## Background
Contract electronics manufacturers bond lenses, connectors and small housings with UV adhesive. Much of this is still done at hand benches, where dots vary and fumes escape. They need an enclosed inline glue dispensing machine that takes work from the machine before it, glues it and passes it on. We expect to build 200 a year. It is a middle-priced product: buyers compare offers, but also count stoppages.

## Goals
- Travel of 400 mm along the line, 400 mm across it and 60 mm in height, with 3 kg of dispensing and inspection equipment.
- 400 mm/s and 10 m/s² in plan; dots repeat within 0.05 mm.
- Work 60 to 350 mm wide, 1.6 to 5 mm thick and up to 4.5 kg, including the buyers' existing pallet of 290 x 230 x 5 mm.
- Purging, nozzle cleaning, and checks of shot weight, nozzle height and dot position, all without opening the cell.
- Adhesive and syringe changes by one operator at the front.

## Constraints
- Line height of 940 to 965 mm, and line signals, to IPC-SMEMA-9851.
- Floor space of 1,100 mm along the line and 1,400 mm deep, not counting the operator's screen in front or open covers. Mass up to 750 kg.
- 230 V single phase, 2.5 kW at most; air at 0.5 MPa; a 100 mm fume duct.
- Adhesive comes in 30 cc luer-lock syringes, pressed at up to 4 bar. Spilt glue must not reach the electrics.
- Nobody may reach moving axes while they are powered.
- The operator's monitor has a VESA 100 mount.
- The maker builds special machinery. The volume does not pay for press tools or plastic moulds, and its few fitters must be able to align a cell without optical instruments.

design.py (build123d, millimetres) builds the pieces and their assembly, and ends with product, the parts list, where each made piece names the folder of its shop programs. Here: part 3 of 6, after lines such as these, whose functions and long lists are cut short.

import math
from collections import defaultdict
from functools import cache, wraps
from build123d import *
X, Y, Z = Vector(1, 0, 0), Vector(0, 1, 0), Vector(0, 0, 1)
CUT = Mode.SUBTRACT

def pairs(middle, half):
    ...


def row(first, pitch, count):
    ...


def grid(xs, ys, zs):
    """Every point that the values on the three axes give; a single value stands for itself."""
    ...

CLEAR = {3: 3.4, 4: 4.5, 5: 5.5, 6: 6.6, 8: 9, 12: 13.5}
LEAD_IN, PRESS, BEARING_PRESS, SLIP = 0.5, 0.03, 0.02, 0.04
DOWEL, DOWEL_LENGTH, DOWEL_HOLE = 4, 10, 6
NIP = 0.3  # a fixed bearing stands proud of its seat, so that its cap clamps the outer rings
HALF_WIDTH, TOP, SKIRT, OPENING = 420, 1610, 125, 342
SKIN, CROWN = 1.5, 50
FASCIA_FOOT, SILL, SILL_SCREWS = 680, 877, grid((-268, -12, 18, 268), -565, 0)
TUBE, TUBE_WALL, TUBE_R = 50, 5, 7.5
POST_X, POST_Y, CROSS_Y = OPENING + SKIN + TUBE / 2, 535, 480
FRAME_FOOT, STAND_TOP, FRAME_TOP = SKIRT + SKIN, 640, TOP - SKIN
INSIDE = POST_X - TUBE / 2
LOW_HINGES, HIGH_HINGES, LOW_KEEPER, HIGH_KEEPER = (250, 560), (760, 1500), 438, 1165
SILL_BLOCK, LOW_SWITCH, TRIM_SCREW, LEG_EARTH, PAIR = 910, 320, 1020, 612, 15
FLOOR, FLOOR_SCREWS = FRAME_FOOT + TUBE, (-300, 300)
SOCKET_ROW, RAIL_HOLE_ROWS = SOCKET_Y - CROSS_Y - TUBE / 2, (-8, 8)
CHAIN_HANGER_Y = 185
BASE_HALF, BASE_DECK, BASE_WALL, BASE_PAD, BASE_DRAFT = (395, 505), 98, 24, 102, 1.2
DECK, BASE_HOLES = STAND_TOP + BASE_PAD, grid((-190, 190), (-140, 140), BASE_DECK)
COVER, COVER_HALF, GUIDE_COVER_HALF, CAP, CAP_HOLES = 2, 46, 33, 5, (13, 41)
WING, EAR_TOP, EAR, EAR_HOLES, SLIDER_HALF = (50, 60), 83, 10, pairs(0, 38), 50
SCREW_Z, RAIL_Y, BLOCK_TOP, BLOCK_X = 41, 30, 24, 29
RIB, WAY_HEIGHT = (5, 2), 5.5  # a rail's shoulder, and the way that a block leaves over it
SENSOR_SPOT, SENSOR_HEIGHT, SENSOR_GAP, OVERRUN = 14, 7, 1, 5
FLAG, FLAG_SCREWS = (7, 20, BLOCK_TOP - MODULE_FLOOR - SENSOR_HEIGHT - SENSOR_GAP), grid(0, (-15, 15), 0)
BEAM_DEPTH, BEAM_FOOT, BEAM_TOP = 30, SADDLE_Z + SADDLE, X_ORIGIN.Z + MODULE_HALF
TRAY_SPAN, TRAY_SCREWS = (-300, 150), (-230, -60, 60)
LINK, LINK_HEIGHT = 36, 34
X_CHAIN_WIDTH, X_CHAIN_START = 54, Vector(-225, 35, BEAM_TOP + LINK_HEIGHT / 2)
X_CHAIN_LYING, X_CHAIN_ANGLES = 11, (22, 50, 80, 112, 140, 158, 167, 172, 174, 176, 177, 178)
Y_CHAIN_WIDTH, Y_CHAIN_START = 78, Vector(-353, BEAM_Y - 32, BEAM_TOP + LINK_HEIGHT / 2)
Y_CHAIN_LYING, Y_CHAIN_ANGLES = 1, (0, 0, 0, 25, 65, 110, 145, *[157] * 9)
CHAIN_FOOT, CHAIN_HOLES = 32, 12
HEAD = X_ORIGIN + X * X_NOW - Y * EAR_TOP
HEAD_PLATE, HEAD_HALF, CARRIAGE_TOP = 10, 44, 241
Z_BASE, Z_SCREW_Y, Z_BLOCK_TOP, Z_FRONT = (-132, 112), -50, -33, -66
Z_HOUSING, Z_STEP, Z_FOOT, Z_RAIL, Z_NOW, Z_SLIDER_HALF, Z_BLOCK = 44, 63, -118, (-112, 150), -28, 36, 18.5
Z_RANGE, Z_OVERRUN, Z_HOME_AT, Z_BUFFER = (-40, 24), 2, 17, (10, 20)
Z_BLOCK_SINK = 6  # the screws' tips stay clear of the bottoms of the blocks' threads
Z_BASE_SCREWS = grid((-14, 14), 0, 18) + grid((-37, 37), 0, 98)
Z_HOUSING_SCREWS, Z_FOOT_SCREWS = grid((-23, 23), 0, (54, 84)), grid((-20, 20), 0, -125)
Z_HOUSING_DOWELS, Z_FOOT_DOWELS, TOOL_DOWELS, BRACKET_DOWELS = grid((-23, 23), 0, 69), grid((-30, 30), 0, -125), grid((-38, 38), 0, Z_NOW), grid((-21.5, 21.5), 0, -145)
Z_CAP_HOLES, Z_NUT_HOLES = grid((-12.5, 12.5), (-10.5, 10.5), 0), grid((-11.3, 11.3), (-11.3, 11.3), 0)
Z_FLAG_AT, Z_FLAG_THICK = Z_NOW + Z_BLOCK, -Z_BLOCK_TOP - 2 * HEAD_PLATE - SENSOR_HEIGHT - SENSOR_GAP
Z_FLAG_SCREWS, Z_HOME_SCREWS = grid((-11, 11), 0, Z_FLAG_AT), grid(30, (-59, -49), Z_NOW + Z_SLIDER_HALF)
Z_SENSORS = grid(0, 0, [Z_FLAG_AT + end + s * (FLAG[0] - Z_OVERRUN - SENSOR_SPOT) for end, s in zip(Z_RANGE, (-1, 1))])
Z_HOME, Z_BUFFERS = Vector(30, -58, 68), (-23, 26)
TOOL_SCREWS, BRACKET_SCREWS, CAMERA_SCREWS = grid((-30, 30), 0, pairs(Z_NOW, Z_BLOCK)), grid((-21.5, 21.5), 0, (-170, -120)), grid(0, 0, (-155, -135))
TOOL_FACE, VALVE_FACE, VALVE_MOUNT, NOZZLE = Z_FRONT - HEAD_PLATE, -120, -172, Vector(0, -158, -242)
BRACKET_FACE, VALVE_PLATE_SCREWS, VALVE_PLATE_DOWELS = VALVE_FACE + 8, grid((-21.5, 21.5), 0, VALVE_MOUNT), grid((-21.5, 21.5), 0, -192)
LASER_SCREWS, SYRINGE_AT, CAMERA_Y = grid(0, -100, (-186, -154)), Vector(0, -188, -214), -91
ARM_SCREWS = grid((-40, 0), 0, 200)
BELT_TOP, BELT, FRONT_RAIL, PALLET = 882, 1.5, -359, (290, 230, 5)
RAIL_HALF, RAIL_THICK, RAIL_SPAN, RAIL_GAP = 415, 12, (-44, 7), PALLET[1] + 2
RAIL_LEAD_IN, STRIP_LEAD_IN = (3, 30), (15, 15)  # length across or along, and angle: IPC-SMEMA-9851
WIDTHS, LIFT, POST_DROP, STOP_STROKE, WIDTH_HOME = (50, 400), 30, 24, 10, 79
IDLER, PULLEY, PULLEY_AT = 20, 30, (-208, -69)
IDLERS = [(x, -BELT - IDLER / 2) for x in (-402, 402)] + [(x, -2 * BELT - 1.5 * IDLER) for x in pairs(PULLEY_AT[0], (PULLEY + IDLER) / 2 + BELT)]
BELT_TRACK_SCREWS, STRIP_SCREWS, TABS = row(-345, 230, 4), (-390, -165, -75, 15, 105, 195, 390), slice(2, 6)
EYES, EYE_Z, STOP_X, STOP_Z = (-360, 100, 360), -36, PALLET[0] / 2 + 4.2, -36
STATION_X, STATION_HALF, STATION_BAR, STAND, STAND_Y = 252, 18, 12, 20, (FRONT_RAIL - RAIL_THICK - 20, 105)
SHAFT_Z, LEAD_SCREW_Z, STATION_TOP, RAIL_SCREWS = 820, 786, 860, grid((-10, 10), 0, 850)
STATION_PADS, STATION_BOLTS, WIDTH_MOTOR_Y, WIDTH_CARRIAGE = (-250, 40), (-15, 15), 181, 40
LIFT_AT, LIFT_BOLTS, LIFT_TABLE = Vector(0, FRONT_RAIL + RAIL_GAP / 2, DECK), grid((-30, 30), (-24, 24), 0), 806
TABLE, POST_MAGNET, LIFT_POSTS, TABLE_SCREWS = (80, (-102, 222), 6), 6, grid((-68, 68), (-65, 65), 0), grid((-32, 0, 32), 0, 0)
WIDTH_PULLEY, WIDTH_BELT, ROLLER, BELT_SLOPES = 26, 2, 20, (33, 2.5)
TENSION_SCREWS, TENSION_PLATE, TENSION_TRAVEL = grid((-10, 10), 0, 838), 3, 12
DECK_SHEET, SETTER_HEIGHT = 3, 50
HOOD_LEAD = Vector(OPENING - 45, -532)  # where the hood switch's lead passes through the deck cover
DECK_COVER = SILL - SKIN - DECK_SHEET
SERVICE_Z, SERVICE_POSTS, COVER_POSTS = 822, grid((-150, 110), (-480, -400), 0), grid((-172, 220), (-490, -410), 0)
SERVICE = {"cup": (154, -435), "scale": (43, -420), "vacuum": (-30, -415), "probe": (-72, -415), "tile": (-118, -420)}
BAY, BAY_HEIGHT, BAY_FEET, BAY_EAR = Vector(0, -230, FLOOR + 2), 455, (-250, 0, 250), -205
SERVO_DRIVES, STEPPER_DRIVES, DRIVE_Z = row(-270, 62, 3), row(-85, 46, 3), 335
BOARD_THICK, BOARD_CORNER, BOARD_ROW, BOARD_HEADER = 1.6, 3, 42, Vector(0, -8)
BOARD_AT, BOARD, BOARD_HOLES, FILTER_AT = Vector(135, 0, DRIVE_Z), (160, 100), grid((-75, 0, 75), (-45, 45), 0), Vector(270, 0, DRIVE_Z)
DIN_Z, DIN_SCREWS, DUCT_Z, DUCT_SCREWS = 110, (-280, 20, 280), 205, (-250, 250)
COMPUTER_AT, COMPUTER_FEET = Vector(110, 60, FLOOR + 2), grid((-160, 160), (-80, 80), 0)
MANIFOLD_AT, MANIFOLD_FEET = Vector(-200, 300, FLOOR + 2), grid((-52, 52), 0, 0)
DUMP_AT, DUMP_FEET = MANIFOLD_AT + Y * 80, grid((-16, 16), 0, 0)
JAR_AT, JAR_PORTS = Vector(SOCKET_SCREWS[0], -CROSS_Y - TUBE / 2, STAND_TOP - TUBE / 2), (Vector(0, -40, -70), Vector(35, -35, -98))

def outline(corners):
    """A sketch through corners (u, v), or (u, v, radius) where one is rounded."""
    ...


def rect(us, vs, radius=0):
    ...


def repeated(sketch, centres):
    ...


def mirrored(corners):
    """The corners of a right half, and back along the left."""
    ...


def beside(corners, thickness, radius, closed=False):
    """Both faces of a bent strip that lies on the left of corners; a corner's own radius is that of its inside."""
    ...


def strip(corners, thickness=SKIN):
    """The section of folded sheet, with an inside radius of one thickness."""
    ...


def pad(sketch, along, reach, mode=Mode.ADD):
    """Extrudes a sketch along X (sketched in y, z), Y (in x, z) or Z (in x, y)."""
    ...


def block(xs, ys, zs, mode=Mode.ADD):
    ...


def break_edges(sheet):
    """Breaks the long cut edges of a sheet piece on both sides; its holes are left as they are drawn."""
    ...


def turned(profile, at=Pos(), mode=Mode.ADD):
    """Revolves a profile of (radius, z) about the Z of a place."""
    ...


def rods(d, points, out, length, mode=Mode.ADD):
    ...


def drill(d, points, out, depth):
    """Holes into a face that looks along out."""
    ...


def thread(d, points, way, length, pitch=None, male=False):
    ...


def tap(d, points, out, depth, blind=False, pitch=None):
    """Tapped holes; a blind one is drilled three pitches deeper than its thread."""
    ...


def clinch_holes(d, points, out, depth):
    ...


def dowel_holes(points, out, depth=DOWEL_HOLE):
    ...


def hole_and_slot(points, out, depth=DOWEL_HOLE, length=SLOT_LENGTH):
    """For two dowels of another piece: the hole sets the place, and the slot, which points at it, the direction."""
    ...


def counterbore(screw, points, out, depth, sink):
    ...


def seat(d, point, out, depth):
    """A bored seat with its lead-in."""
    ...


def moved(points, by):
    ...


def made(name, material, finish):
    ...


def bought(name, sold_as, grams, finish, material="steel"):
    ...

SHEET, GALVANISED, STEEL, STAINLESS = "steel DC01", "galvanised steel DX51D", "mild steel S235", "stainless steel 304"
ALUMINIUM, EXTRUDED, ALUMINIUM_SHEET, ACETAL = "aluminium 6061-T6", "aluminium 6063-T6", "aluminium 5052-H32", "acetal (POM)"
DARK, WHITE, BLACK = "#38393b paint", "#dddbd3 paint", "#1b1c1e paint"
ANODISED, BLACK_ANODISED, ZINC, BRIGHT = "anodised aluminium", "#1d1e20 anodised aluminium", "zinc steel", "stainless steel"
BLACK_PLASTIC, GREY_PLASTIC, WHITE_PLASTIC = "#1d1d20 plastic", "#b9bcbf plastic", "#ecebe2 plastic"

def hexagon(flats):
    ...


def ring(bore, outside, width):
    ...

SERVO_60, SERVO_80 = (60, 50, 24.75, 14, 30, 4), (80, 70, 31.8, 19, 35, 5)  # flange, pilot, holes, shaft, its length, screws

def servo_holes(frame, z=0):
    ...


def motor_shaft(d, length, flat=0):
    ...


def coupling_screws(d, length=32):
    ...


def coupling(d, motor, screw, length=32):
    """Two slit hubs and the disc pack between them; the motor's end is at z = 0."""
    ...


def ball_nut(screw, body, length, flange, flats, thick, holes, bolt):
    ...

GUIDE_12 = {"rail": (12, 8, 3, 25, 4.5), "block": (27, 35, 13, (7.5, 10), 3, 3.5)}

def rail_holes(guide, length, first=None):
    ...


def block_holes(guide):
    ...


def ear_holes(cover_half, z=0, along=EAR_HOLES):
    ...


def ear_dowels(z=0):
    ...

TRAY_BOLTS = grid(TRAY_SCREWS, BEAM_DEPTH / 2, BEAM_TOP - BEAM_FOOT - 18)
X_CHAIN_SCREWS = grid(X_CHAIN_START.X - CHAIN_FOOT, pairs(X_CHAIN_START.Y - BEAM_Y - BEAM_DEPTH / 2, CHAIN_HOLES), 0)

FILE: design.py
@made("Chain tray", SHEET, ZINC)
def make_chain_tray():
    """About the top rear edge of the beam."""
    with BuildPart() as p:
        pad(strip([(62, 0), (0, 0), (0, -28)], 2), X, TRAY_SPAN)
        drill(CLEAR[4], grid(TRAY_SCREWS, 0, TRAY_BOLTS[0].Z - BEAM_TOP + BEAM_FOOT), -Y, 2)
        clinch_holes(4, X_CHAIN_SCREWS, Z, 2)
    return p.part


def chain_pins(start, way, lying, angles):
    """Where each link begins, and where the last one ends."""
    pins = [start]
    for angle in map(math.radians, (0,) * lying + angles):
        pins.append(pins[-1] + (way * math.cos(angle) + Z * math.sin(angle)) * LINK)
    return pins


X_CHAIN_PINS = chain_pins(X_CHAIN_START, X, X_CHAIN_LYING, X_CHAIN_ANGLES)
Y_CHAIN_PINS = chain_pins(Y_CHAIN_START, -Y, Y_CHAIN_LYING, Y_CHAIN_ANGLES)
X_CHAIN, Y_CHAIN = (f"cable chain 25 x {width - 13}, pitch {LINK}" for width in (X_CHAIN_WIDTH, Y_CHAIN_WIDTH))


def chain_link(width, outer):
    """From its pin at the origin along x: two side plates and two bars. An inner link's pins sit in an outer one's eyes."""
    half, r = width / 2 - (0 if outer else 3.2), LINK_HEIGHT / 2
    with BuildPart() as p:
        for s in (-1, 1):
            pad(rect((-r, LINK + r), r, r), Y, (s * (half - 3), s * half))
            block(pairs(LINK / 2, 4.5), half, (s * (r - 3), s * r))
            if outer:
                drill(10.4, grid((0, LINK), s * half, 0), Y * s, 3)
            else:
                rods(10, grid((0, LINK), s * half, 0), Y * s, 2.7)
    return p.part


def chain_end(width):
    """An inner half link with a foot, which lies toward -x from its pin."""
    half, r = width / 2 - 3.2, LINK_HEIGHT / 2
    with BuildPart() as p:
        for s in (-1, 1):
            pad(outline([(r, -r, r), (r, r, r), (-r, r), (-CHAIN_FOOT - 10, 6 - r), (-CHAIN_FOOT - 10, -r)]), Y, (s * (half - 3), s * half))
            rods(10, [Y * s * half], Y * s, 2.7)
        block((-CHAIN_FOOT - 10, -20), half, (-r, 3 - r))
        drill(CLEAR[4], grid(-CHAIN_FOOT, pairs(0, CHAIN_HOLES), 3 - r), Z, 3)
    return p.part


def chain_pieces(axis, sold_as, width):
    """Inner link, outer link and end."""
    def listed(name):
        return bought(f"{axis} chain {name}", sold_as, round(width / 3), "#2a2b2e plastic", "PA6")
    return listed("inner link")(lambda: chain_link(width, False)), listed("outer link")(lambda: chain_link(width, True)), listed("end")(lambda: chain_end(width))


X_LINKS, Y_LINKS = chain_pieces("X", X_CHAIN, X_CHAIN_WIDTH), chain_pieces("Y", Y_CHAIN, Y_CHAIN_WIDTH)
HANGER_SCREWS = grid(pairs(Y_CHAIN_START.X + POST_X, CHAIN_HOLES), Y_CHAIN_PINS[-1].Y + CHAIN_FOOT - CHAIN_HANGER_Y, Y_CHAIN_PINS[-1].Z + LINK_HEIGHT / 2 - FRAME_TOP + TUBE)


@made("Chain hanger", SHEET, WHITE)
def make_chain_hanger():
    """About the middle of its screws, under the left top rail."""
    low = HANGER_SCREWS[0].Z + 2
    with BuildPart() as p:
        pad(strip([(14, 0), (-20, 0), (-20, low), (HANGER_SCREWS[0].Y - 14, low)], 2), X, (-24, 54))
        drill(CLEAR[5], grid((-12, 12), 0, 0), Z, 2)
        clinch_holes(4, HANGER_SCREWS, -Z, 2)
    return p.part


# ---------------------------------------------------------------- Head

def on_head(points, y):
    """Points of the X module's slider, as they lie on the head."""
    return [Vector(point.X, y, point.Y) for point in points]


@made("Carriage plate", ALUMINIUM, ANODISED)
def make_carriage_plate():
    with BuildPart() as p:
        pad(rect(SLIDER_HALF, (-61, CARRIAGE_TOP), 3), Y, (-HEAD_PLATE, 0))
        pad(rect(25, (125, 180), 10), Y, (-HEAD_PLATE, 0), CUT)  # lightening window behind the motor
        counterbore(5, on_head(ear_holes(COVER_HALF), -HEAD_PLATE), -Y, HEAD_PLATE, 5.5)
        hole_and_slot(on_head(ear_dowels(), 0), Y, HEAD_PLATE)
        tap(5, Z_BASE_SCREWS + ARM_SCREWS, Y, HEAD_PLATE)
    return p.part


ARM_HOLES = grid(X_CHAIN_PINS[-1].X - CHAIN_FOOT - HEAD.X, pairs(X_CHAIN_START.Y - HEAD.Y, CHAIN_HOLES), X_CHAIN_PINS[-1].Z - LINK_HEIGHT / 2 - HEAD.Z)


@made("Chain arm", SHEET, ZINC)
def make_chain_arm():
    top = ARM_HOLES[0].Z
    with BuildPart() as p:
        pad(strip([(ARM_HOLES[1].Y + 16, top), (0, top), (0, ARM_SCREWS[0].Z - 12)], 3), X, (-50, 10))
        block((-22, 10), (60, 200), (top - 3, top), CUT)
        drill(CLEAR[5], ARM_SCREWS, -Y, 3)
        clinch_holes(4, ARM_HOLES, Z, 3)
    return p.part


Z_RAIL_SCREWS = grid(pairs(0, RAIL_Y), -2 * HEAD_PLATE, [Z_RAIL[0] + z for z in rail_holes(GUIDE_12, Z_RAIL[1])])
Z_BLOCKS = grid(pairs(0, RAIL_Y), 0, pairs(Z_NOW, Z_BLOCK))
Z_BLOCK_SCREWS = [middle + Vector(hole.Y, 0, hole.X) for middle in Z_BLOCKS for hole in block_holes(GUIDE_12)]
Z_AXIS = Y * Z_SCREW_Y
Z_COUPLING = Location(Plane(origin=Z_AXIS + Z * (Z_BASE[1] - 13), x_dir=-Y, z_dir=-Z))

@made("Z base", ALUMINIUM, BLACK_ANODISED)
def make_z_base():
    front, rear = Y * -2 * HEAD_PLATE, Y * -HEAD_PLATE
    with BuildPart() as p:
        pad(rect(HEAD_HALF, Z_BASE, 2), Y, (front.Y, rear.Y))
        for s in (-1, 1):  # the rails' shoulders
            block((s * (RAIL_Y + GUIDE_12["rail"][0] / 2), s * HEAD_HALF), (front.Y - RIB[1], front.Y), (Z_RAIL[0], sum(Z_RAIL)))
        tap(3, Z_RAIL_SCREWS + moved(Z_SENSORS, front), -Y, HEAD_PLATE)
        dowel_holes(moved(Z_HOUSING_DOWELS + Z_FOOT_DOWELS, rear), Y, HEAD_PLATE)
        counterbore(5, moved(Z_BASE_SCREWS, front), -Y, HEAD_PLATE, 5.5)
        counterbore(5, moved(Z_HOUSING_SCREWS + Z_FOOT_SCREWS, rear), Y, HEAD_PLATE, 5.5)
    return p.part


@made("Z housing", ALUMINIUM, "#9b9c9a anodised aluminium")
def make_z_housing():
    """Motor mount, coupling housing and fixed bearing in one."""
    rear, low, top, half = -2 * HEAD_PLATE, Z_HOUSING + NIP, Z_BASE[1], SERVO_60[0] / 2
    with BuildPart() as p:
        pad(outline([(rear, low), (rear, top), (Z_SCREW_Y - half, top), (Z_SCREW_Y - half, Z_STEP), (Z_FRONT + 1, Z_STEP), (Z_FRONT + 1, low)]), X, half)
        seat(SERVO_60[1], Z_AXIS + Z * top, Z, 4)
        drill(38, [Z_AXIS + Z * top], Z, top - Z_STEP - 3)
        drill(25, [Z_AXIS + Z * top], Z, top - Z_HOUSING - 17)  # room for a socket on the locknut
        drill(18, [Z_AXIS + Z * top], Z, top - Z_HOUSING)
        seat(22, Z_AXIS + Z * low, -Z, 14 - NIP)
        rods(7, [(Z_COUPLING * Pos(point)).position for point in coupling_screws(34)], -X, half, CUT)  # reaches the coupling's clamp screws
        tap(4, moved(servo_holes(SERVO_60, top), Z_AXIS), Z, 10, blind=True)
        tap(3, moved(Z_CAP_HOLES, Z_AXIS + Z * low), -Z, 7, blind=True)
        drill(Z_BUFFER[0], [Z_AXIS + Vector(Z_BUFFERS[0], 0, Z_HOUSING)], -Z, 8)
        tap(5, moved(Z_HOUSING_SCREWS, Y * rear), Y, 9, blind=True)
        hole_and_slot(moved(Z_HOUSING_DOWELS, Y * rear), Y)
        tap(3, [Z_HOME], X, 7, blind=True)
    return p.part


@made("Z bearing cap", STEEL, "blackened steel")
def make_z_bearing_cap():
    with BuildPart() as p:
        pad(rect(17, 14.5, 3), Z, (-4, 0))
        drill(18, [(0, 0, 0)], Z, 4)
        drill(CLEAR[3], Z_CAP_HOLES, Z, 4)
    return p.part


@made("Z foot", ALUMINIUM, BLACK_ANODISED)
def make_z_foot():
    with BuildPart() as p:
        block(35, (Z_FRONT + 2, -2 * HEAD_PLATE), (Z_BASE[0], Z_FOOT))
        seat(19 - BEARING_PRESS, Z_AXIS + Z * Z_BASE[0], -Z, 7)
        drill(15, [Z_AXIS + Z * Z_FOOT], Z, Z_FOOT - Z_BASE[0])
        drill(Z_BUFFER[0], [Z_AXIS + Vector(Z_BUFFERS[1], 0, Z_FOOT)], Z, 6)
        tap(5, moved(Z_FOOT_SCREWS, Y * -2 * HEAD_PLATE), Y, 9, blind=True)
        hole_and_slot(moved(Z_FOOT_DOWELS, Y * -2 * HEAD_PLATE), Y)
    return p.part


@made("Z slider", ALUMINIUM, BLACK_ANODISED)
def make_z_slider():
    under = Z_AXIS + Z * (Z_NOW - Z_SLIDER_HALF)
    with BuildPart() as p:
        block(HEAD_HALF, (Z_FRONT, Z_BLOCK_TOP), pairs(Z_NOW, Z_SLIDER_HALF))
        seat(24, under, -Z, 32)
        drill(15, [under], -Z, 2 * Z_SLIDER_HALF)
        tap(3, moved(Z_NUT_HOLES, under), -Z, 6, blind=True)
        counterbore(3, moved(Z_BLOCK_SCREWS + Z_FLAG_SCREWS, Y * Z_FRONT), -Y, Z_BLOCK_TOP - Z_FRONT, Z_BLOCK_SINK)
        tap(5, moved(TOOL_SCREWS, Y * Z_FRONT), -Y, 14, blind=True)
        dowel_holes(moved(TOOL_DOWELS, Y * Z_FRONT), -Y)
        tap(3, Z_HOME_SCREWS, Z, 6, blind=True)
    return p.part


@made("Z flag", STEEL, ZINC)
def make_z_flag():  # on the slider's back, it trips each limit 2 before its buffer
    with BuildPart() as p:
        pad(rect(15.5, pairs(Z_FLAG_AT, FLAG[0]), 1), Y, (Z_BLOCK_TOP, Z_BLOCK_TOP + Z_FLAG_THICK))
        tap(3, moved(Z_FLAG_SCREWS, Y * Z_BLOCK_TOP), -Y, Z_FLAG_THICK)
    return p.part


@made("Z home flag", SHEET, ZINC)
def make_z_home_flag():  # on the slider's top, it covers the home sensor from 5 below the upper limit
    (front, rear), back = Z_HOME_SCREWS, Z_HOME.X + SENSOR_HEIGHT + SENSOR_GAP + SKIN
    with BuildPart() as p:
        pad(strip([(front.X - 6, front.Z), (back, front.Z), (back, Z_HOME.Z - SENSOR_SPOT - Z_HOME_AT)]), Y, (front.Y - 5, rear.Y + 5))
        drill(CLEAR[3], Z_HOME_SCREWS, -Z, SKIN)
    return p.part


@made("Tool plate", ALUMINIUM, ANODISED)
def make_tool_plate():
    front = Y * TOOL_FACE
    with BuildPart() as p:
        pad(outline(mirrored([(HEAD_HALF - 16, -181), (HEAD_HALF, -165), (HEAD_HALF, 6, 2), (18, 6, 2), (18, -50, 6)])), Y, (TOOL_FACE, Z_FRONT))
        counterbore(5, moved(TOOL_SCREWS, front), -Y, HEAD_PLATE, 5.5)
        tap(5, moved(grid((-30, 30), 0, (-85, -65, Z_NOW)), front), -Y, HEAD_PLATE)  # for other valves' brackets
        counterbore(4, moved(BRACKET_SCREWS, Y * Z_FRONT), Y, HEAD_PLATE, 4.5)
        counterbore(3, moved(CAMERA_SCREWS, Y * Z_FRONT), Y, HEAD_PLATE, 4)
        hole_and_slot(moved(TOOL_DOWELS, front), -Y, HEAD_PLATE)
        dowel_holes(moved(BRACKET_DOWELS, front), -Y, HEAD_PLATE)
    return p.part


# The valve's mounting face: two M4 at 45 and two 4 mm dowels at 31
VALVE_SCREWS, VALVE_DOWELS = grid(0, VALVE_FACE, pairs(VALVE_MOUNT, 22.5)), grid(0, VALVE_FACE, pairs(VALVE_MOUNT, 15.5))
VALVE_SLOT = DOWEL + 0.4  # short, so that a wall stands between it and the screw's counterbore


@made("Valve bracket", ALUMINIUM, ANODISED)
def make_valve_bracket():
    """Two gussets and a front wall round the camera."""
    with BuildPart() as p:
        pad(outline([(TOOL_FACE, -202), (TOOL_FACE, -110), (TOOL_FACE - 16, -110), (BRACKET_FACE, -140), (BRACKET_FACE, -202)]), X, 26)
        block(17, (BRACKET_FACE + 5, TOOL_FACE), (-202, -110), CUT)
        for screws, y, out in ((BRACKET_SCREWS, TOOL_FACE, Y), (VALVE_PLATE_SCREWS, BRACKET_FACE, -Y)):
            tap(4, moved(screws, Y * y), out, 10, blind=True)
        hole_and_slot(moved(BRACKET_DOWELS, Y * TOOL_FACE), Y)
        dowel_holes(moved(VALVE_PLATE_DOWELS, Y * BRACKET_FACE), -Y)
        tap(3, moved(LASER_SCREWS, X * -26), -X, 9)
    return p.part


@made("Valve plate", ALUMINIUM, ANODISED)
def make_valve_plate():  # stays on the valve, and comes off by two screws from the front; camera and laser stay as they are set
    thick = BRACKET_FACE - VALVE_FACE
    with BuildPart() as p:
        pad(rect(25.5, pairs(VALVE_MOUNT, 30), 2), Y, (VALVE_FACE, BRACKET_FACE))
        counterbore(4, moved(VALVE_SCREWS, Y * thick), Y, thick, 2.5)
        drill(CLEAR[4], moved(VALVE_PLATE_SCREWS, Y * VALVE_FACE), -Y, thick)
        hole_and_slot(moved(VALVE_PLATE_DOWELS, Y * VALVE_FACE), -Y, thick)
        hole_and_slot(VALVE_DOWELS, -Y, thick, VALVE_SLOT)
    return p.part


@bought("Valve", "piezo jet valve with heated fluid block, 200 um nozzle, luer inlet, 1500 Hz", 420, "#3d9bd6 anodised aluminium", "aluminium")
def make_valve():
    low = NOZZLE.Z + 16
    with BuildPart() as p:
        pad(rect(14, (VALVE_FACE - 50, VALVE_FACE), 2), Z, (low, low + 112))
        for s in (-1, 1):
            pad(rect((VALVE_FACE - 42, VALVE_FACE - 8), (low + 14, low + 102), 4), X, (s * 13.5, s * 14), CUT)  # side lids
        block(8, (SYRINGE_AT.Y - 9, VALVE_FACE - 20), (low - 6, low))  # fluid block
        block(8, pairs(SYRINGE_AT.Y, 9), (low, SYRINGE_AT.Z))  # feed adapter
        turned([(0, 0), (2, 0), (6, 3), (6, 10), (0, 10)], Pos(NOZZLE))
        pad(rect(15, (SYRINGE_AT.Y - 8, VALVE_FACE - 50), 2), Z, (-160, -140))  # syringe clip
        drill(25.2, [SYRINGE_AT + Z * 80], Z, 30)
        rods(9, grid(0, (VALVE_FACE - 10, VALVE_FACE - 24, VALVE_FACE - 40), low + 112), Z, 14)  # actuator, sensor, cooling air
        tap(4, VALVE_SCREWS, Y, 6)
        dowel_holes(VALVE_DOWELS, Y)
        tap(6, [SYRINGE_AT], Z, 7)
        drill(2, [SYRINGE_AT], Z, 15)
        drill(3, [Vector(0, SYRINGE_AT.Y - 2, low - 3)], -Y, NOZZLE.Y - SYRINGE_AT.Y + 4)
        drill(1, [NOZZLE], -Z, 13.5)
    return p.part


@bought("Syringe", "syringe barrel 30 cc, luer lock", 45, "#c9d6e6 translucent plastic", "PP")
def make_syringe():
    with BuildPart() as p:
        turned([(1, -6), (3, -6), (3, 0), (5.5, 0), (5.5, 8), (12.5, 16), (12.5, 112), (11.3, 112), (11.3, 17), (1, 8)])
        pad(rect(18, 12.5, 12.5), Z, (110, 112))  # finger flange
        drill(22.6, [Z * 112], Z, 2)
        thread(6, [(0, 0, 0)], -Z, 6, male=True)
    return p.part


@bought("Syringe cap", "syringe adapter 30 cc with O-ring and 4 mm air fitting", 14, "#1f9a62 plastic", "POM")
def make_syringe_cap():
    """A quarter turn hooks it under the barrel's flange, which bears the 160 N of 4 bar."""
    with BuildPart() as p:
        pad(rect(21, 14, 12), Z, (0, 8))
        for s in (-1, 1):
            pad(outline([(s * x, z) for x, z in ((18.3, 0), (18.3, -2.1), (14, -2.1), (14, -5), (21, -5), (21, 2), (18.3, 2))[::s]]), Y, 5)
        turned([(0, -10), (11.3, -10), (11.3, 8), (4, 8), (4, 20), (0, 20)])
        drill(2.5, [Z * 20], Z, 30)
    return p.part


@bought("Camera", "GigE camera 5 MP, 24 V 3 W, with 16 mm C-mount lens", 160, BLACK, "aluminium")
def make_camera():
    with BuildPart() as p:
        pad(rect(15, pairs(CAMERA_Y, 15), 3), Z, (-166, -124))
        rods(28, [(0, CAMERA_Y, -166)], -Z, 40)
        rods(27, [(0, CAMERA_Y, -206)], -Z, 5)
        rods(12, [(0, CAMERA_Y, -124)], Z, 8)
        thread(27, [(0, CAMERA_Y, -206)], -Z, 5, 0.5, male=True)
        tap(3, moved(CAMERA_SCREWS, Y * TOOL_FACE), Y, 5)
    return p.part


@bought("Ring light", "LED ring light 50 mm, M27 x 0.5, 24 V 3 W", 50, BLACK, "aluminium")
def make_ring_light():
    with BuildPart() as p:
        turned([(13.5, 0), (25, 0), (25, -16), (22, -16), (13.5, -6)])
        thread(27, [(0, 0, 0)], -Z, 6, 0.5)
    return p.part


@bought("Height sensor", "laser displacement sensor 50 +-15 mm, 24 V", 35, BLACK, "aluminium")
def make_height_sensor():
    with BuildPart() as p:
        pad(rect((-122, -94), (-192, -148), 2), X, (-46, -26))
        block((-42, -30), (-122, -121), (-186, -166), CUT)
        drill(CLEAR[3], moved(LASER_SCREWS, X * -46), -X, 20)
    return p.part


# ---------------------------------------------------------------- Conveyor

NEMA_17, NEMA_23 = (42, 22, 15.5, 3, 60), (57, 38.1, 23.57, 5, 56)  # flange, pilot, holes, screws, length
BELT_STEPPER, WIDTH_STEPPER = "stepper motor NEMA 17, 24 V 2.1 A, 0.8 Nm", "stepper motor NEMA 23, 24 V 2.8 A, 1.2 Nm"


def stepper(frame, shaft):
    flange, pilot, holes, screw, length = frame
    half = flange / 2
    with BuildPart() as p:
        pad(outline(mirrored([(half - 3, -half), (half, 3 - half), (half, half - 3), (half - 3, half)])), Z, (-length, 0))
        rods(pilot - 0.05, [(0, 0, 0)], Z, 2)
        block(8, (-half - 5, -half), (2 - length, 12 - length))  # socket
        drill(shaft + 0.1, [Z * 2], Z, 18)
        tap(screw, grid(pairs(0, holes), pairs(0, holes), 0), Z, 2 * screw - 1)
    return p.part


@bought("Belt motor", BELT_STEPPER, 490, BLACK)
def make_belt_motor():
    return stepper(NEMA_17, 5)


@bought("Belt motor shaft", BELT_STEPPER, 6, BRIGHT)
def make_belt_motor_shaft():
    return motor_shaft(4.98, 26, 0.5)


@bought("Width motor", WIDTH_STEPPER, 685, BLACK)
def make_width_motor():
    return stepper(NEMA_23, 8)


@bought("Width motor shaft", WIDTH_STEPPER, 15, BRIGHT)
def make_width_motor_shaft():
    return motor_shaft(8, 24)


@bought("Width coupling", "clamping jaw coupling 25 x 28, bores 8 and 8, 4 Nm", 35, ANODISED, "aluminium")
def make_width_coupling():
    return coupling(25, 8, 8, 28)


def on_rail(points, y=0):
    return [Vector(x, y, z) for x, z in points]


BELT_MOTOR_SCREWS = [(x, z) for x in pairs(PULLEY_AT[0], NEMA_17[2]) for z in pairs(PULLEY_AT[1], NEMA_17[2])]
BELT_TRACK_HOLES = [(x, -BELT - 5) for x in BELT_TRACK_SCREWS]
EYE_HOLES = [(x + dx, EYE_Z) for x in EYES for dx in (-8, 8)]
STOP_HOLES = [(x, STOP_Z) for x in pairs(STOP_X, 9)]


@made("Conveyor rail", ALUMINIUM, ANODISED)
def make_conveyor_rail():
    """Front and rear are alike; y = 0 is its middle, z = 0 the top of the belt."""
    (low, top), half, (left, right) = RAIL_SPAN, RAIL_THICK / 2, pairs(PULLEY_AT[0], 25)
    foot, (deep, angle) = PULLEY_AT[1] - 25, RAIL_LEAD_IN
    flare = RAIL_HALF - deep / math.tan(math.radians(angle))
    with BuildPart() as p:
        pad(outline([(-RAIL_HALF, low), (left, low, 7), (left, foot, 4), (right, foot, 4), (right, low, 7), (RAIL_HALF, low), (RAIL_HALF, top), (-RAIL_HALF, top)]), Y, half)
        pad(rect(TABLE[0] + 3, (low - 10, 1 - POST_DROP), 6), Y, half, CUT)  # the lowered posts and the raised table pass under it
        pad(outline(mirrored([(flare, -half), (RAIL_HALF, deep - half), (RAIL_HALF, half - deep), (flare, half)])), Z, (foot, top), Mode.INTERSECT)
        drill(NEMA_17[1], on_rail([PULLEY_AT], half), Y, RAIL_THICK)
        for s in (-1, 1):
            counterbore(3, on_rail(BELT_MOTOR_SCREWS, s * half), Y * s, RAIL_THICK, 3.5)
        tap(4, on_rail(IDLERS + STOP_HOLES, half), Y, RAIL_THICK)
        tap(3, on_rail(BELT_TRACK_HOLES + EYE_HOLES, half), Y, RAIL_THICK)
        tap(5, [point + Vector(s * STATION_X, half, -BELT_TOP) for s in (-1, 1) for point in RAIL_SCREWS], Y, RAIL_THICK)
        tap(3, grid(STRIP_SCREWS, 0, top), Z, 9, blind=True)
    return p.part


@made("Belt track", ACETAL, WHITE_PLASTIC)
def make_belt_track():  # carries the belt's upper run
    with BuildPart() as p:
        block(385, 3, (-BELT - 10, -BELT))
        drill(CLEAR[3], on_rail(BELT_TRACK_HOLES, 3), Y, 6)
    return p.part


@made("Clamp strip", STAINLESS, BRIGHT)
def make_clamp_strip():
    """Reaches 3 over the work's edge, and is turned up at both ends."""
    length, angle = STRIP_LEAD_IN
    rise = length * math.tan(math.radians(angle))
    with BuildPart() as p:
        pad(strip([(-RAIL_HALF, rise), (length - RAIL_HALF, 0), (RAIL_HALF - length, 0), (RAIL_HALF, rise)]), Y, RAIL_THICK / 2 + 4)
        break_edges(p)
        drill(CLEAR[3], grid(STRIP_SCREWS, 0, SKIN), Z, SKIN)
    return p.part


@made("Clamp tab", ALUMINIUM, ANODISED)
def make_clamp_tab():
    with BuildPart() as p:
        pad(rect(12, (-6, 10), 2), Z, (0, 8))
        counterbore(3, [Z * 8], Z, 8, 3.5)
    return p.part


@bought("Conveyor belt", "elastic antistatic urethane belt 5 x 1.5, endless, stretched on by 5%", 18, "#3f9a7d rubber", "rubber")
def make_conveyor_belt():
    end, back, r = IDLERS[1][0] + IDLER / 2 + BELT, -IDLER - 2 * BELT, IDLER / 2
    (left, right), low = pairs(PULLEY_AT[0], PULLEY / 2 + BELT), PULLEY_AT[1] - PULLEY / 2 - BELT
    outside, inside = beside([(-end, 0), (-end, back), (left, back), (left, low, PULLEY / 2), (right, low, PULLEY / 2), (right, back), (end, back), (end, 0)], BELT, r, closed=True)
    with BuildPart() as p:
        pad(outline(outside), Y, 2.5)
        pad(outline(inside), Y, 2.5, CUT)
    return p.part


BELT_IDLER = "flanged belt idler 20 mm with ball bearing"


@bought("Idler hub", BELT_IDLER, 2, BRIGHT)
def make_idler_hub():
    return ring(4.1, 8, 8)


@bought("Idler", BELT_IDLER, 9, ANODISED, "aluminium")
def make_idler():
    r = IDLER / 2
    with BuildPart() as p:
        turned([(4.05, 0.5), (r, 0.5), (r, 6.5), (r + 1.2, 6.5), (r + 1.2, 7.5), (4.05, 7.5)])
    return p.part


@made("Drive pulley", ALUMINIUM, ANODISED)
def make_drive_pulley():
    r = PULLEY / 2
    with BuildPart() as p:
        turned([(2.5, 0.5), (r - LEAD_IN, 0.5), (r, 1), (r, 6.5), (r + 1, 6.5), (r + 1, 7.5), (7.5, 7.5), (7.5, 14), (7, 14.5), (2.5, 14.5)])
        tap(3, [(7.5, 0, 11)], X, 6)
    return p.part


@bought("Photo sensor", "diffuse photoelectric sensor 50 mm, 24 V NPN", 20, BLACK_PLASTIC, "PBT")
def make_photo_sensor():
    with BuildPart() as p:
        block(13, (0, 14), (-16, 8))
        rods(5, [(0, 10.5, 8)], Z, 2)
        drill(CLEAR[3], grid((-8, 8), 14, 0), Y, 14)
    return p.part


STOP_CYLINDER = "stopper air cylinder, bore 12, stroke 10, with two reed switches"


@bought("Stop cylinder", STOP_CYLINDER, 60, ANODISED, "aluminium")
def make_stop_cylinder():
    with BuildPart() as p:
        block(14, (0, 25), (-28, 10))
        drill(8.1, [(0, 14, 10)], Z, 6)
        drill(11, [(0, 14, 4)], Z, STOP_STROKE + 6)
        drill(CLEAR[4], grid((-9, 9), 25, 0), Y, 25)
    return p.part


@bought("Stop pin", STOP_CYLINDER, 22, BRIGHT)
def make_stop_pin():
    with BuildPart() as p:
        turned([(0, -2), (5.45, -2), (5.45, 4), (4, 4), (4, 4 - STOP_Z), (0, 4 - STOP_Z)], Pos(0, 14))
    return p.part


@made("Pallet", ALUMINIUM, "#7d8b8f anodised aluminium")
def make_pallet():
    length, width, thick = PALLET
    nests = grid(row(-120, 30, 9), row(-80, 40, 5), thick)
    with BuildPart() as p:
        pad(rect(length / 2, width / 2, 3), Z, (0, thick))
        drill(12, nests, Z, 2)
        drill(6, nests, Z, thick)
    return p.part


STATION_FEET = grid((-10, 10), 0, 0)
STAND_MIDDLES = [y + STAND / 2 for y in STAND_Y]
BAR_TOP = DECK + STATION_BAR


@made("Station bar", ALUMINIUM, ANODISED)
def make_station_bar():
    with BuildPart() as p:
        block(22, (STAND_Y[0], WIDTH_MOTOR_Y + 14), (0, STATION_BAR))
        counterbore(5, [foot + Y * y for y in STAND_MIDDLES + [WIDTH_MOTOR_Y + 5] for foot in STATION_FEET], -Z, STATION_BAR, 5.5)
        drill(CLEAR[5], grid(STATION_BOLTS, STATION_PADS, 0), -Z, STATION_BAR)
        tap(3, [Y * WIDTH_HOME], -Z, STATION_BAR)
    return p.part


@made("Station stand", ALUMINIUM, ANODISED)
def make_station_stand():
    """About the middle of its foot; its bearing faces +y."""
    half = STAND / 2
    with BuildPart() as p:
        block(STATION_HALF, half, (0, STATION_TOP - BAR_TOP))
        seat(22, (0, half, LEAD_SCREW_Z - BAR_TOP), Y, 7)
        drill(15, [(0, half, LEAD_SCREW_Z - BAR_TOP)], Y, STAND)
        seat(16, (0, half, SHAFT_Z - BAR_TOP), Y, STAND)
        tap(5, [(STATION_HALF, 0, SHAFT_Z - BAR_TOP)], X, STATION_HALF - 5)
        drill(CLEAR[5], moved(RAIL_SCREWS, Vector(0, half, -BAR_TOP)), Y, STAND)
        tap(5, STATION_FEET, -Z, 7, blind=True)
        tap(4, moved(TENSION_SCREWS, Vector(0, -half, -BAR_TOP)), -Y, 9, blind=True)
    return p.part


WIDTH_NUT_HOLES = grid((-14, 14), 0, 0)


@made("Width carriage", ALUMINIUM, ANODISED)
def make_width_carriage():  # about the lead screw, at the rail's back
    back = Y * WIDTH_CARRIAGE
    with BuildPart() as p:
        block(STATION_HALF, (0, WIDTH_CARRIAGE), (BAR_TOP + SENSOR_HEIGHT + SENSOR_GAP - LEAD_SCREW_Z, STATION_TOP - LEAD_SCREW_Z))
        seat(28 - PRESS, back + Z * (SHAFT_Z - LEAD_SCREW_Z), Y, 37)
        drill(20, [back + Z * (SHAFT_Z - LEAD_SCREW_Z)], Y, WIDTH_CARRIAGE)
        seat(20, back, Y, WIDTH_CARRIAGE)
        tap(3, moved(WIDTH_NUT_HOLES, back), Y, 8, blind=True)
        drill(CLEAR[5], moved(RAIL_SCREWS, back - Z * LEAD_SCREW_Z), Y, WIDTH_CARRIAGE)
    return p.part


BUSHING, LEAD_SCREW = "linear ball bushing LM16UU on hardened shaft 16 h6", "lead screw Tr12 x 2 with bronze flange nut"
STATION_SPAN = STAND_Y[1] - STAND_Y[0] - STAND


@bought("Width shaft", BUSHING, 810, "chrome")
def make_width_shaft():
    with BuildPart() as p:
        turned([(0, 0), (7.5, 0), (7.99, LEAD_IN), (7.99, STATION_SPAN + 2 * STAND - LEAD_IN), (7.5, STATION_SPAN + 2 * STAND), (0, STATION_SPAN + 2 * STAND)])
    return p.part


@bought("Bushing", BUSHING, 70, BRIGHT)
def make_bushing():
    return ring(16.04, 28, 37)


@bought("Lead screw", LEAD_SCREW, 380, BRIGHT)
def make_lead_screw():
    end = STATION_SPAN + 56
    with BuildPart() as p:
        turned([(0, -7), (4, -7), (4, 0), (6, 0), (6, STATION_SPAN), (4, STATION_SPAN), (4, end), (0, end)])
    return p.part


@bought("Lead nut", LEAD_SCREW, 70, "bronze", "bronze")
def make_lead_nut():
    return ball_nut(12, 20, 25, 35, 26, 5, WIDTH_NUT_HOLES, 3)


@bought("Width pulley", "pulley for toothed belt 3M x 9, 28 teeth, bore 8", 22, ANODISED, "aluminium")
def make_width_pulley():
    with BuildPart() as p:
        turned([(4, 0), (15, 0), (15, 1), (WIDTH_PULLEY / 2, 1), (WIDTH_PULLEY / 2, 11), (15, 11), (15, 12), (9, 12), (9, 18), (4, 18)])
        tap(3, [(9, 0, 15)], X, 6)
    return p.part


def width_belt_path():
    """The corners of the belt's toothed side, and the middle of the roller that presses its upper run down."""
    r, end, (steep, flat) = WIDTH_PULLEY / 2, STATION_X + WIDTH_PULLEY / 2, map(math.radians, BELT_SLOPES)
    left, right = (r * math.tan(math.pi / 4 + slope / 2) for slope in (steep, flat))
    run = (left - right + 2 * end * math.tan(flat)) / (math.tan(steep) + math.tan(flat))
    dip, lean = Vector(run - end, 0, left - run * math.tan(steep)), (steep - flat) / 2
    roller = dip + Vector(math.sin(lean), 0, math.cos(lean)) * ((ROLLER / 2 + WIDTH_BELT) / math.cos((steep + flat) / 2))
    return [(-end, -r), (-end, left), (dip.X, dip.Z, ROLLER / 2), (end, right), (end, -r)], roller


ROLLER_AT = width_belt_path()[1] + Vector(STATION_X, TENSION_PLATE, LEAD_SCREW_Z)  # from the back of the left rear stand


@bought("Width belt", "toothed belt 3M x 9, 1098 long", 24, "black rubber", "rubber")
def make_width_belt():
    """Slack, it is 6 longer than its way round the pulleys, and goes over their flanges."""
    inside, outside = beside(width_belt_path()[0], WIDTH_BELT, WIDTH_PULLEY / 2, closed=True)
    with BuildPart() as p:
        pad(outline(outside), Y, (1.5, 10.5))
        pad(outline(inside), Y, (1.5, 10.5), CUT)
    return p.part


BELT_ROLLER = "smooth belt idler 20 x 11 with ball bearings"


@bought("Tension hub", BELT_ROLLER, 3, BRIGHT)
def make_tension_hub():
    return ring(4.1, 8, 11)


@bought("Tension roller", BELT_ROLLER, 12, ANODISED, "aluminium")
def make_tension_roller():
    with BuildPart() as p:
        turned([(4.05, 0.3), (ROLLER / 2, 0.3), (ROLLER / 2, 10.7), (4.05, 10.7)])
    return p.part


@made("Tension plate", STEEL, ZINC)
def make_tension_plate():  # is pushed down in its slots until the belt is taut
    screws, r, (left, right) = TENSION_SCREWS[0].Z, CLEAR[4] / 2, pairs(ROLLER_AT.X, 10)
    low, high, foot = screws - TENSION_TRAVEL - 4, screws + 12, ROLLER_AT.Z - 10
    with BuildPart() as p:
        pad(outline([(-STATION_HALF, low, 3), (left, low, 5), (left, foot, 3), (right, foot, 3), (right, high, 3), (-STATION_HALF, high, 3)]), Y, (0, TENSION_PLATE))
        pad(repeated(rect(r, (4 - TENSION_TRAVEL - r, 4 + r), r), [(screw.X, screw.Z) for screw in TENSION_SCREWS]), Y, (0, TENSION_PLATE), CUT)
        tap(4, [ROLLER_AT], Y, TENSION_PLATE)
    return p.part


WIDTH_MOTOR_SCREWS = grid(pairs(0, NEMA_23[2]), 0, pairs(LEAD_SCREW_Z - BAR_TOP, NEMA_23[2]))


@made("Width motor plate", ALUMINIUM, ANODISED)
def make_width_motor_plate():
    with BuildPart() as p:
        pad(outline(mirrored([(30, 0), (30, LEAD_SCREW_Z - BAR_TOP + 30, 3)])), Y, (0, 10))
        seat(NEMA_23[1], (0, 10, LEAD_SCREW_Z - BAR_TOP), Y, 10)
        drill(CLEAR[5], WIDTH_MOTOR_SCREWS, -Y, 10)
        tap(5, moved(STATION_FEET, Y * 5), -Z, 7, blind=True)
    return p.part


LIFT_CYLINDER = "guided compact air cylinder, bore 25, stroke 30, with two reed switches"


@bought("Lift cylinder", LIFT_CYLINDER, 620, ANODISED, "aluminium")
def make_lift_cylinder():
    with BuildPart() as p:
        block(46, 32, (0, 52))
        drill(12.1, grid((-32, 32), 0, 52), Z, 48)
        drill(12.1, [Z * 52], Z, 12)
        drill(25, [Z * 40], Z, LIFT + 8)
        drill(CLEAR[6], moved(LIFT_BOLTS, Z * 52), Z, 52)
    return p.part


@bought("Lift ram", LIFT_CYLINDER, 330, BRIGHT)
def make_lift_ram():
    top = LIFT_TABLE - DECK
    with BuildPart() as p:
        block(45, 15, (54, top))
        rods(12, grid((-32, 32), 0, 54), -Z, 49)
        rods(12, [Z * 54], -Z, 14 + LIFT)
        rods(24.9, [Z * (32 - LIFT)], Z, 8)
        tap(5, moved(TABLE_SCREWS, Z * top), Z, 9)
    return p.part


@made("Lift table", STEEL, ZINC)
def make_lift_table():  # the posts are stood on it between the rails, to suit the work's width
    with BuildPart() as p:
        pad(rect(*TABLE[:2], 6), Z, (0, TABLE[2]))
        drill(CLEAR[5], TABLE_SCREWS, -Z, TABLE[2])
    return p.part


@bought("Post magnet", "pot magnet 20 x 6 with M5 stud, 100 N", 16, ZINC)
def make_post_magnet():
    with BuildPart() as p:
        turned([(0, -POST_MAGNET), (10, -POST_MAGNET), (10, 0, 1), (2.5, 0), (2.5, 7.5), (2, 8), (0, 8)])
        thread(5, [(0, 0, 0)], Z, 8, male=True)
    return p.part


@made("Support post", ALUMINIUM, ANODISED)
def make_support_post():
    height = BELT_TOP - POST_DROP - LIFT_TABLE - TABLE[2] - POST_MAGNET
    with BuildPart() as p:
        turned([(0, 0), (8.5, 0), (9, LEAD_IN), (9, height - 1), (8, height), (0, height)])
        tap(5, [(0, 0, 0)], -Z, 12, blind=True)
    return p.part


# ---------------------------------------------------------------- Service station

SERVICE_TOP = SERVICE_Z + 8
SCALE_FEET, VACUUM_PORT = grid((-25, 25), 0, 0), Vector(0, -17, 25.5)


def service_at(name, z=0):
    return Vector(*SERVICE[name], z)


SERVICE_SCREWS = [service_at(name) for name in SERVICE if name != "scale"] + moved(SCALE_FEET, service_at("scale")) + COVER_POSTS


@made("Service plate", ALUMINIUM, ANODISED)
def make_service_plate():
    with BuildPart() as p:
        pad(rect((-182, 230), (-500, -382), 5), Z, (0, 8))
        drill(CLEAR[6], SERVICE_POSTS, -Z, 8)
        drill(CLEAR[4], SERVICE_SCREWS, -Z, 8)
    return p.part


@bought("Service spacer", "hexagon spacer M6 x 80, male and female", 55, ZINC)
def make_service_spacer():
    with BuildPart() as p:
        pad(hexagon(12), Z, (0, SERVICE_Z - DECK))
        rods(6, [(0, 0, 0)], -Z, 10)
        thread(6, [(0, 0, 0)], -Z, 10, male=True)
        tap(6, [Z * (SERVICE_Z - DECK)], Z, 14)
    return p.part


@bought("Cover spacer", "hexagon spacer M4 x 42.5, female", 18, ZINC)
def make_cover_spacer():
    with BuildPart() as p:
        pad(hexagon(9), Z, (0, DECK_COVER - SERVICE_TOP))
        tap(4, [(0, 0, 0)], -Z, 12)
        tap(4, [Z * (DECK_COVER - SERVICE_TOP)], Z, 12)
    return p.part


@made("Deck cover", STAINLESS, BRIGHT)
def make_deck_cover():
    with BuildPart() as p:
        pad(rect(278, (-574, FRONT_RAIL - RAIL_THICK - 5), 2), Z, (0, DECK_SHEET))
        pad(rect(OPENING - 2, (-574, -BASE_HALF[1] - 1), 2), Z, (0, DECK_SHEET))  # closes the gap before the base against drips
        drill(10, [HOOD_LEAD], -Z, DECK_SHEET)
        for name, d in (("cup", 56), ("scale", 62), ("vacuum", 38), ("probe", 30)):
            drill(d, [service_at(name)], -Z, DECK_SHEET)
        pad(repeated(rect(23, 16, 2), [SERVICE["tile"]]), Z, (0, DECK_SHEET), CUT)
        drill(CLEAR[4], COVER_POSTS, -Z, DECK_SHEET)
        tap(3, SILL_SCREWS, -Z, DECK_SHEET)
    return p.part


@bought("Lead grommet", "split push-in rubber grommet for a 10 mm hole and a 4 mm lead", 1, "black rubber", "rubber")
def make_lead_grommet():
    with BuildPart() as p:
        turned([(2.1, -8), (4.5, -8), (5, -7), (5, 0), (7, 0), (7, 1.5), (2.1, 1.5)])
    return p.part


@made("Cup holder", ALUMINIUM, BLACK_ANODISED)
def make_cup_holder():
    with BuildPart() as p:
        turned([(0, 0), (24.5, 0), (25, LEAD_IN), (25, 39.5), (24.5, 40), (22.2, 40), (22.2, 25), (0, 25)])
        tap(4, [(0, 0, 0)], -Z, 10, blind=True)
    return p.part


@made("Purge cup", ACETAL, WHITE_PLASTIC)
def make_purge_cup():
    with BuildPart() as p:
        turned([(0, 0), (21.5, 0), (22, LEAD_IN), (22, 37.5), (21.5, 38), (19.5, 38), (19.5, 3), (0, 3)])
    return p.part


@made("Vacuum cup", ALUMINIUM, BLACK_ANODISED)
def make_vacuum_cup():
    """The nozzle dips into its bore, and air that rushes through the gap round it sucks it clean; the port drains its floor."""
    top = SETTER_HEIGHT
    with BuildPart() as p:
        turned([(0, 0), (16.5, 0), (17, LEAD_IN), (17, top - LEAD_IN), (16.5, top), (8, top), (8, 22), (0, 22)])
        tap(4, [(0, 0, 0)], -Z, 10, blind=True)
        tap(5, [VACUUM_PORT], -Y, 10)
    return p.part


@bought("Vacuum fitting", "push-in fitting M5 for 6 mm tube, sealant on its thread", 5, "chrome", "brass")
def make_vacuum_fitting():
    with BuildPart() as p:
        pad(hexagon(10), Z, (0, 16))
        rods(5, [(0, 0, 0)], -Z, 5)
        thread(5, [(0, 0, 0)], -Z, 5, male=True)
        drill(2.5, [Z * 16], Z, 21)
    return p.part

@bought("Catch jar", "vacuum filter with 100 ml screw-off catch jar, bracket and 6 mm push-in ports", 190, "#c9d6e6 translucent plastic", "PP")
def make_catch_jar():  # takes the waste glue before the ejector, and is emptied from the front door
    inlet, outlet = JAR_PORTS
    with BuildPart() as p:
        pad(rect(12, (-110, 16), 3), Y, (-3, 0))
        pad(rect(25, (-60, -3), 6), Z, (-115, -80))
        turned([(0, -115), (23, -115), (23, -195, 8), (0, -195)], Pos(0, outlet.Y))
        rods(12, [inlet], -Z, 10)
        rods(12, [outlet], -X, 10)
        drill(CLEAR[5], grid(0, 0, RAIL_HOLE_ROWS), Y, 3)
    return p.part


@bought("Scale", "weighing module 20 g x 0.1 mg, 24 V", 600, BRIGHT, "aluminium")
def make_scale():
    with BuildPart() as p:
        block(40, 32, (0, 36))
        turned([(0, 36), (29, 36), (29, 45), (22, 45), (22, 43), (9, 43), (9, 45), (0, 45)])
        with Locations(Z * 45), PolarLocations(25.5, 6):  # the draught ring's screws
            CounterBoreHole(1, 2.2, 0.5, 2)
        tap(4, SCALE_FEET, -Z, 10)
    return p.part


@bought("Height probe", "contact tool setter 24 mm, 24 V", 80, "#4c5560 paint")
def make_height_probe():
    with BuildPart() as p:
        turned([(0, 0), (12, 0), (12, SETTER_HEIGHT - 4), (6, SETTER_HEIGHT - 4), (6, SETTER_HEIGHT), (0, SETTER_HEIGHT)])
        tap(4, [(0, 0, 0)], -Z, 10)
    return p.part


@bought("Test tile", "ceramic calibration tile 40 x 26 on its block", 110, "#e4e8ea plastic", "aluminium")
def make_test_tile():
    with BuildPart() as p:
        block(21, 14, (0, 44))
        block(19, 12, (44, 46))
        tap(4, [(0, 0, 0)], -Z, 10)
    return p.part


# ---------------------------------------------------------------- Electrical bay

def on_plate(x, z, reach):
    """Two screws, above and below a unit's middle."""
    return grid(x, 0, pairs(z, reach))


SERVO_DRIVE, STEPPER_DRIVE, MAINS_FILTER = (50, 150, 150), (34, 76, 104), (56, 42, 90)  # wide, deep, high
SERVO_PLUGS = [(-12, 30, 40), (-12, -30, 40), (10, 45, 16), (10, 5, 30), (10, -45, 18)]  # across, up, length
STEPPER_PLUGS, DUCT_WAYS = [(-4, 28, 26), (-4, -24, 32)], row(-170, 120, 4)
COMPUTER_SOCKETS = dict(zip(("camera", "height", "trigger", "bus", "board", "mains", "usb", "computer", "scale", "monitor"), row(-126, 28, 10)))
DRIVE_SCREWS = ([point for x in SERVO_DRIVES for point in on_plate(x, DRIVE_Z, SERVO_DRIVE[2] / 2 + 7)]
                + [point for x in STEPPER_DRIVES for point in on_plate(x, DRIVE_Z, STEPPER_DRIVE[2] / 2 + 7)]
                + on_plate(FILTER_AT.X, FILTER_AT.Z, MAINS_FILTER[2] / 2 + 7))
BOARD_SCREWS = [BOARD_AT + Vector(hole.X, 0, hole.Y) for hole in BOARD_HOLES]
EARTH_STUD = Vector(310, 0, 50)
VALVE_FEET = moved(MANIFOLD_FEET, MANIFOLD_AT) + moved(DUMP_FEET, DUMP_AT)
FLOOR_NUTS = {5: grid(BAY_FEET, BAY.Y + 18, 0), 4: moved(moved(COMPUTER_FEET, COMPUTER_AT) + VALVE_FEET, Z * -BAY.Z)}
PLATE_NUTS = {4: DRIVE_SCREWS + grid(DIN_SCREWS, 0, DIN_Z) + grid(DUCT_SCREWS, 0, DUCT_Z) + [EARTH_STUD], 3: BOARD_SCREWS}
BAY_EARS = grid(pairs(0, INSIDE), BAY_EAR - BAY.Y, STAND_TOP - TUBE / 2 - BAY.Z)


@made("Floor", GALVANISED, ZINC)
def make_floor():
    with BuildPart() as p:
        pad(rect(POST_X + 20, CROSS_Y + 24, 4), Z, (0, 2))
        drill(CLEAR[5], grid(pairs(0, POST_X), FLOOR_SCREWS, 2), Z, 2)
        for d, points in FLOOR_NUTS.items():
            clinch_holes(d, points, -Z, 2)
    return p.part


@made("Electrical plate", GALVANISED, ZINC)
def make_electrical_plate():
    """About the middle of its lower front edge."""
    with BuildPart() as p:
        pad(strip([(0, BAY_HEIGHT), (0, 0), (32, 0)], 2), X, INSIDE - 4)
        pad(strip([(-INSIDE, 40), (-INSIDE, 0), (INSIDE, 0), (INSIDE, 40)], 2), Z, (4, BAY_HEIGHT))
        for d, points in PLATE_NUTS.items():
            clinch_holes(d, points, -Y, 2)
        pad(repeated(rect(33, 19, 11), [(x, DUCT_Z) for x in DUCT_WAYS]), Y, (0, 2), CUT)  # wider than the duct's ways, so that cables lie on plastic
        drill(CLEAR[5], grid(BAY_FEET, 18, 2), Z, 2)
        drill(CLEAR[5], BAY_EARS[:1], -X, 2)
        drill(CLEAR[5], BAY_EARS[1:], X, 2)
    return p.part


def plate_unit(size, plugs, fins=0):
    """A unit that hangs on two lugs, with its plugs on its front."""
    wide, deep, high = size
    with BuildPart() as p:
        block(wide / 2, (-deep, 0), high / 2)
        pad(rect(10, high / 2 + 14, 3), Y, (-2, 0))
        for x, z, length in plugs:
            block(pairs(x, 5), (-deep - 10, -deep), pairs(z, length / 2))
        if fins:
            pad(repeated(rect((wide / 2 - 10, wide / 2), 3), [(0, y) for y in row(-14, -12, fins)]), Z, high / 2, CUT)
        drill(CLEAR[4], on_plate(0, 0, high / 2 + 7), Y, 2)
    return p.part


@bought("Servo drive", "AC servo drive 220 V, 5.5 A, 16.9 A peak, EtherCAT, safe torque off", 1100, "#2c2f33 plastic", "aluminium")
def make_servo_drive():
    return plate_unit(SERVO_DRIVE, SERVO_PLUGS, 8)


@bought("Stepper drive", "stepper drive 24 V, 4.2 A peak", 240, BLACK, "aluminium")
def make_stepper_drive():
    return plate_unit(STEPPER_DRIVE, STEPPER_PLUGS, 4)


@bought("Mains filter", "mains filter 250 V 16 A", 380, ZINC)
def make_mains_filter():
    return plate_unit(MAINS_FILTER, [(0, 30, 20), (0, -30, 20)])


@bought("DIN rail", "top-hat rail TS 35 x 7.5, 620 long", 210, ZINC)
def make_din_rail():
    with BuildPart() as p:
        pad(outline([(-7.5, -17.5), (-6.5, -17.5), (-6.5, -13.5), (0, -13.5), (0, 13.5), (-6.5, 13.5), (-6.5, 17.5), (-7.5, 17.5),
                     (-7.5, 12.5), (-1, 12.5), (-1, -12.5), (-7.5, -12.5)]), X, 310)
        drill(CLEAR[4], grid(DIN_SCREWS, 0, 0), Y, 1)
    return p.part


def din_unit(wide, high, deep, nose, poles):
    """A unit that clips over both lips of the rail, with a row of terminals above and below."""
    with BuildPart() as p:
        pad(outline([(-4, -high / 2), (-4, high / 2), (18 - deep, high / 2), (18 - deep, nose / 2), (-deep, nose / 2),
                     (-deep, -nose / 2), (18 - deep, -nose / 2), (18 - deep, -high / 2)]), X, wide / 2)
        block(wide / 2, (-7.5, -6.5), 17.5, CUT)
        block(wide / 2, (-6.5, -4), 16.8, CUT)
        drill(min(6, wide / poles - 2), grid(row(wide / poles / 2 - wide / 2, wide / poles, poles), 18 - deep, pairs(0, (high + nose) / 4)), -Y, 4)
    return p.part


@bought("Breaker", "circuit breaker 2-pole C16, 250 V", 230, WHITE_PLASTIC, "PA6")
def make_breaker():
    return din_unit(*DIN_SIZES[make_breaker])


@bought("Contactor", "contactor 3-pole 18 A, 24 V coil with diode", 480, GREY_PLASTIC, "PA6")
def make_contactor():
    return din_unit(*DIN_SIZES[make_contactor])


@bought("Safety relay", "two-channel safety relay, 24 V, manual reset", 180, "#e8c21c plastic", "PA6")
def make_safety_relay():
    return din_unit(*DIN_SIZES[make_safety_relay])


@bought("Power supply", "DIN rail power supply 230 V to 24 V 20 A, 480 W", 1500, ANODISED, "aluminium")
def make_power_supply():
    return din_unit(*DIN_SIZES[make_power_supply])


@bought("Line relay", "two-channel DIN rail relay module, 24 V 9 mA coils, potential-free gold contacts 36 V 50 mA", 70, GREY_PLASTIC, "PA6")
def make_line_relay():
    """Signals "ready" upstream and "board available" downstream: IPC-SMEMA-9851 asks for isolated contacts that switch 30 V 10 mA."""
    return din_unit(*DIN_SIZES[make_line_relay])


@bought("Terminal row", "row of 24 DIN rail terminals 2.5 mm2, 24 A: four for earth, ten with 5 x 20 fuses", 240, GREY_PLASTIC, "PA6")
def make_terminal_row():
    return din_unit(*DIN_SIZES[make_terminal_row])


DIN_SIZES = {make_breaker: (36, 82, 76, 45, 2), make_contactor: (45, 78, 95, 45, 4), make_safety_relay: (22.5, 100, 118, 60, 4),
             make_power_supply: (86, 125, 132, 95, 6), make_line_relay: (18, 90, 65, 45, 3), make_terminal_row: (144, 52, 50, 20, 24)}
DIN_UNITS = {make_breaker: 260, make_contactor: 200, make_safety_relay: 150, make_power_supply: 75, make_line_relay: -10, make_terminal_row: -130}


def slotted_duct(length, wide, deep, screws):
    """Along x, its back at y = 0, without its lid."""
    with BuildPart() as p:
        block(length / 2, (-deep, 0), wide / 2)
        block(length / 2, (-deep, -2), wide / 2 - 2, CUT)
        count = int(length // 20) - 1
        pad(repeated(rect(4.5, (8 - deep, -12)), [(x, 0) for x in row(10 - 10 * count, 20, count)]), Z, wide / 2, CUT)
        drill(CLEAR[5], grid(screws, 0, 0), Y, 2)
    return p.part


def duct_lid(length, wide):
    with BuildPart() as p:
        block(length / 2, (-1.5, 6), wide / 2 + 1.5)
        block(length / 2, (0, 6), wide / 2, CUT)
    return p.part


BAY_DUCT, RISER = "slotted wiring duct 40 x 60, 620 long", "slotted wiring duct 40 x 60 with lid, 660 long"
RISER_Z, RISER_SCREWS = 1130, (SILL_BLOCK - PAIR, HIGH_KEEPER + PAIR)


@bought("Bay duct", BAY_DUCT, 230, GREY_PLASTIC, "PVC")
def make_bay_duct():  # its lid is left off
    with BuildPart() as p:
        add(slotted_duct(620, 40, 60, DUCT_SCREWS))
        pad(repeated(rect(30, 16, 8), [(x, 0) for x in DUCT_WAYS]), Y, (-2, 0), CUT)
    return p.part


@bought("Riser duct", RISER, 250, "#cfd3d4 plastic", "PVC")
def make_riser_duct():
    return slotted_duct(660, 40, 60, [z - RISER_Z for z in RISER_SCREWS])


@bought("Riser lid", RISER, 70, "#cfd3d4 plastic", "PVC")
def make_riser_lid():
    return duct_lid(660, 40)


@made("I/O board", "FR4", "green")
def make_io_board():
    with BuildPart() as p:
        pad(rect(BOARD[0] / 2, BOARD[1] / 2, BOARD_CORNER), Z, (0, BOARD_THICK))
        drill(3.2, BOARD_HOLES, -Z, BOARD_THICK)
    return p.part


@bought("Board spacer", "hexagon spacer M3 x 10, male and female", 2, "brass", "brass")
def make_board_spacer():
    with BuildPart() as p:
        pad(hexagon(5.5), Z, (0, 10))
        rods(3, [(0, 0, 0)], -Z, 5)
        thread(3, [(0, 0, 0)], -Z, 5, male=True)
        tap(3, [Z * 10], Z, 7)
    return p.part
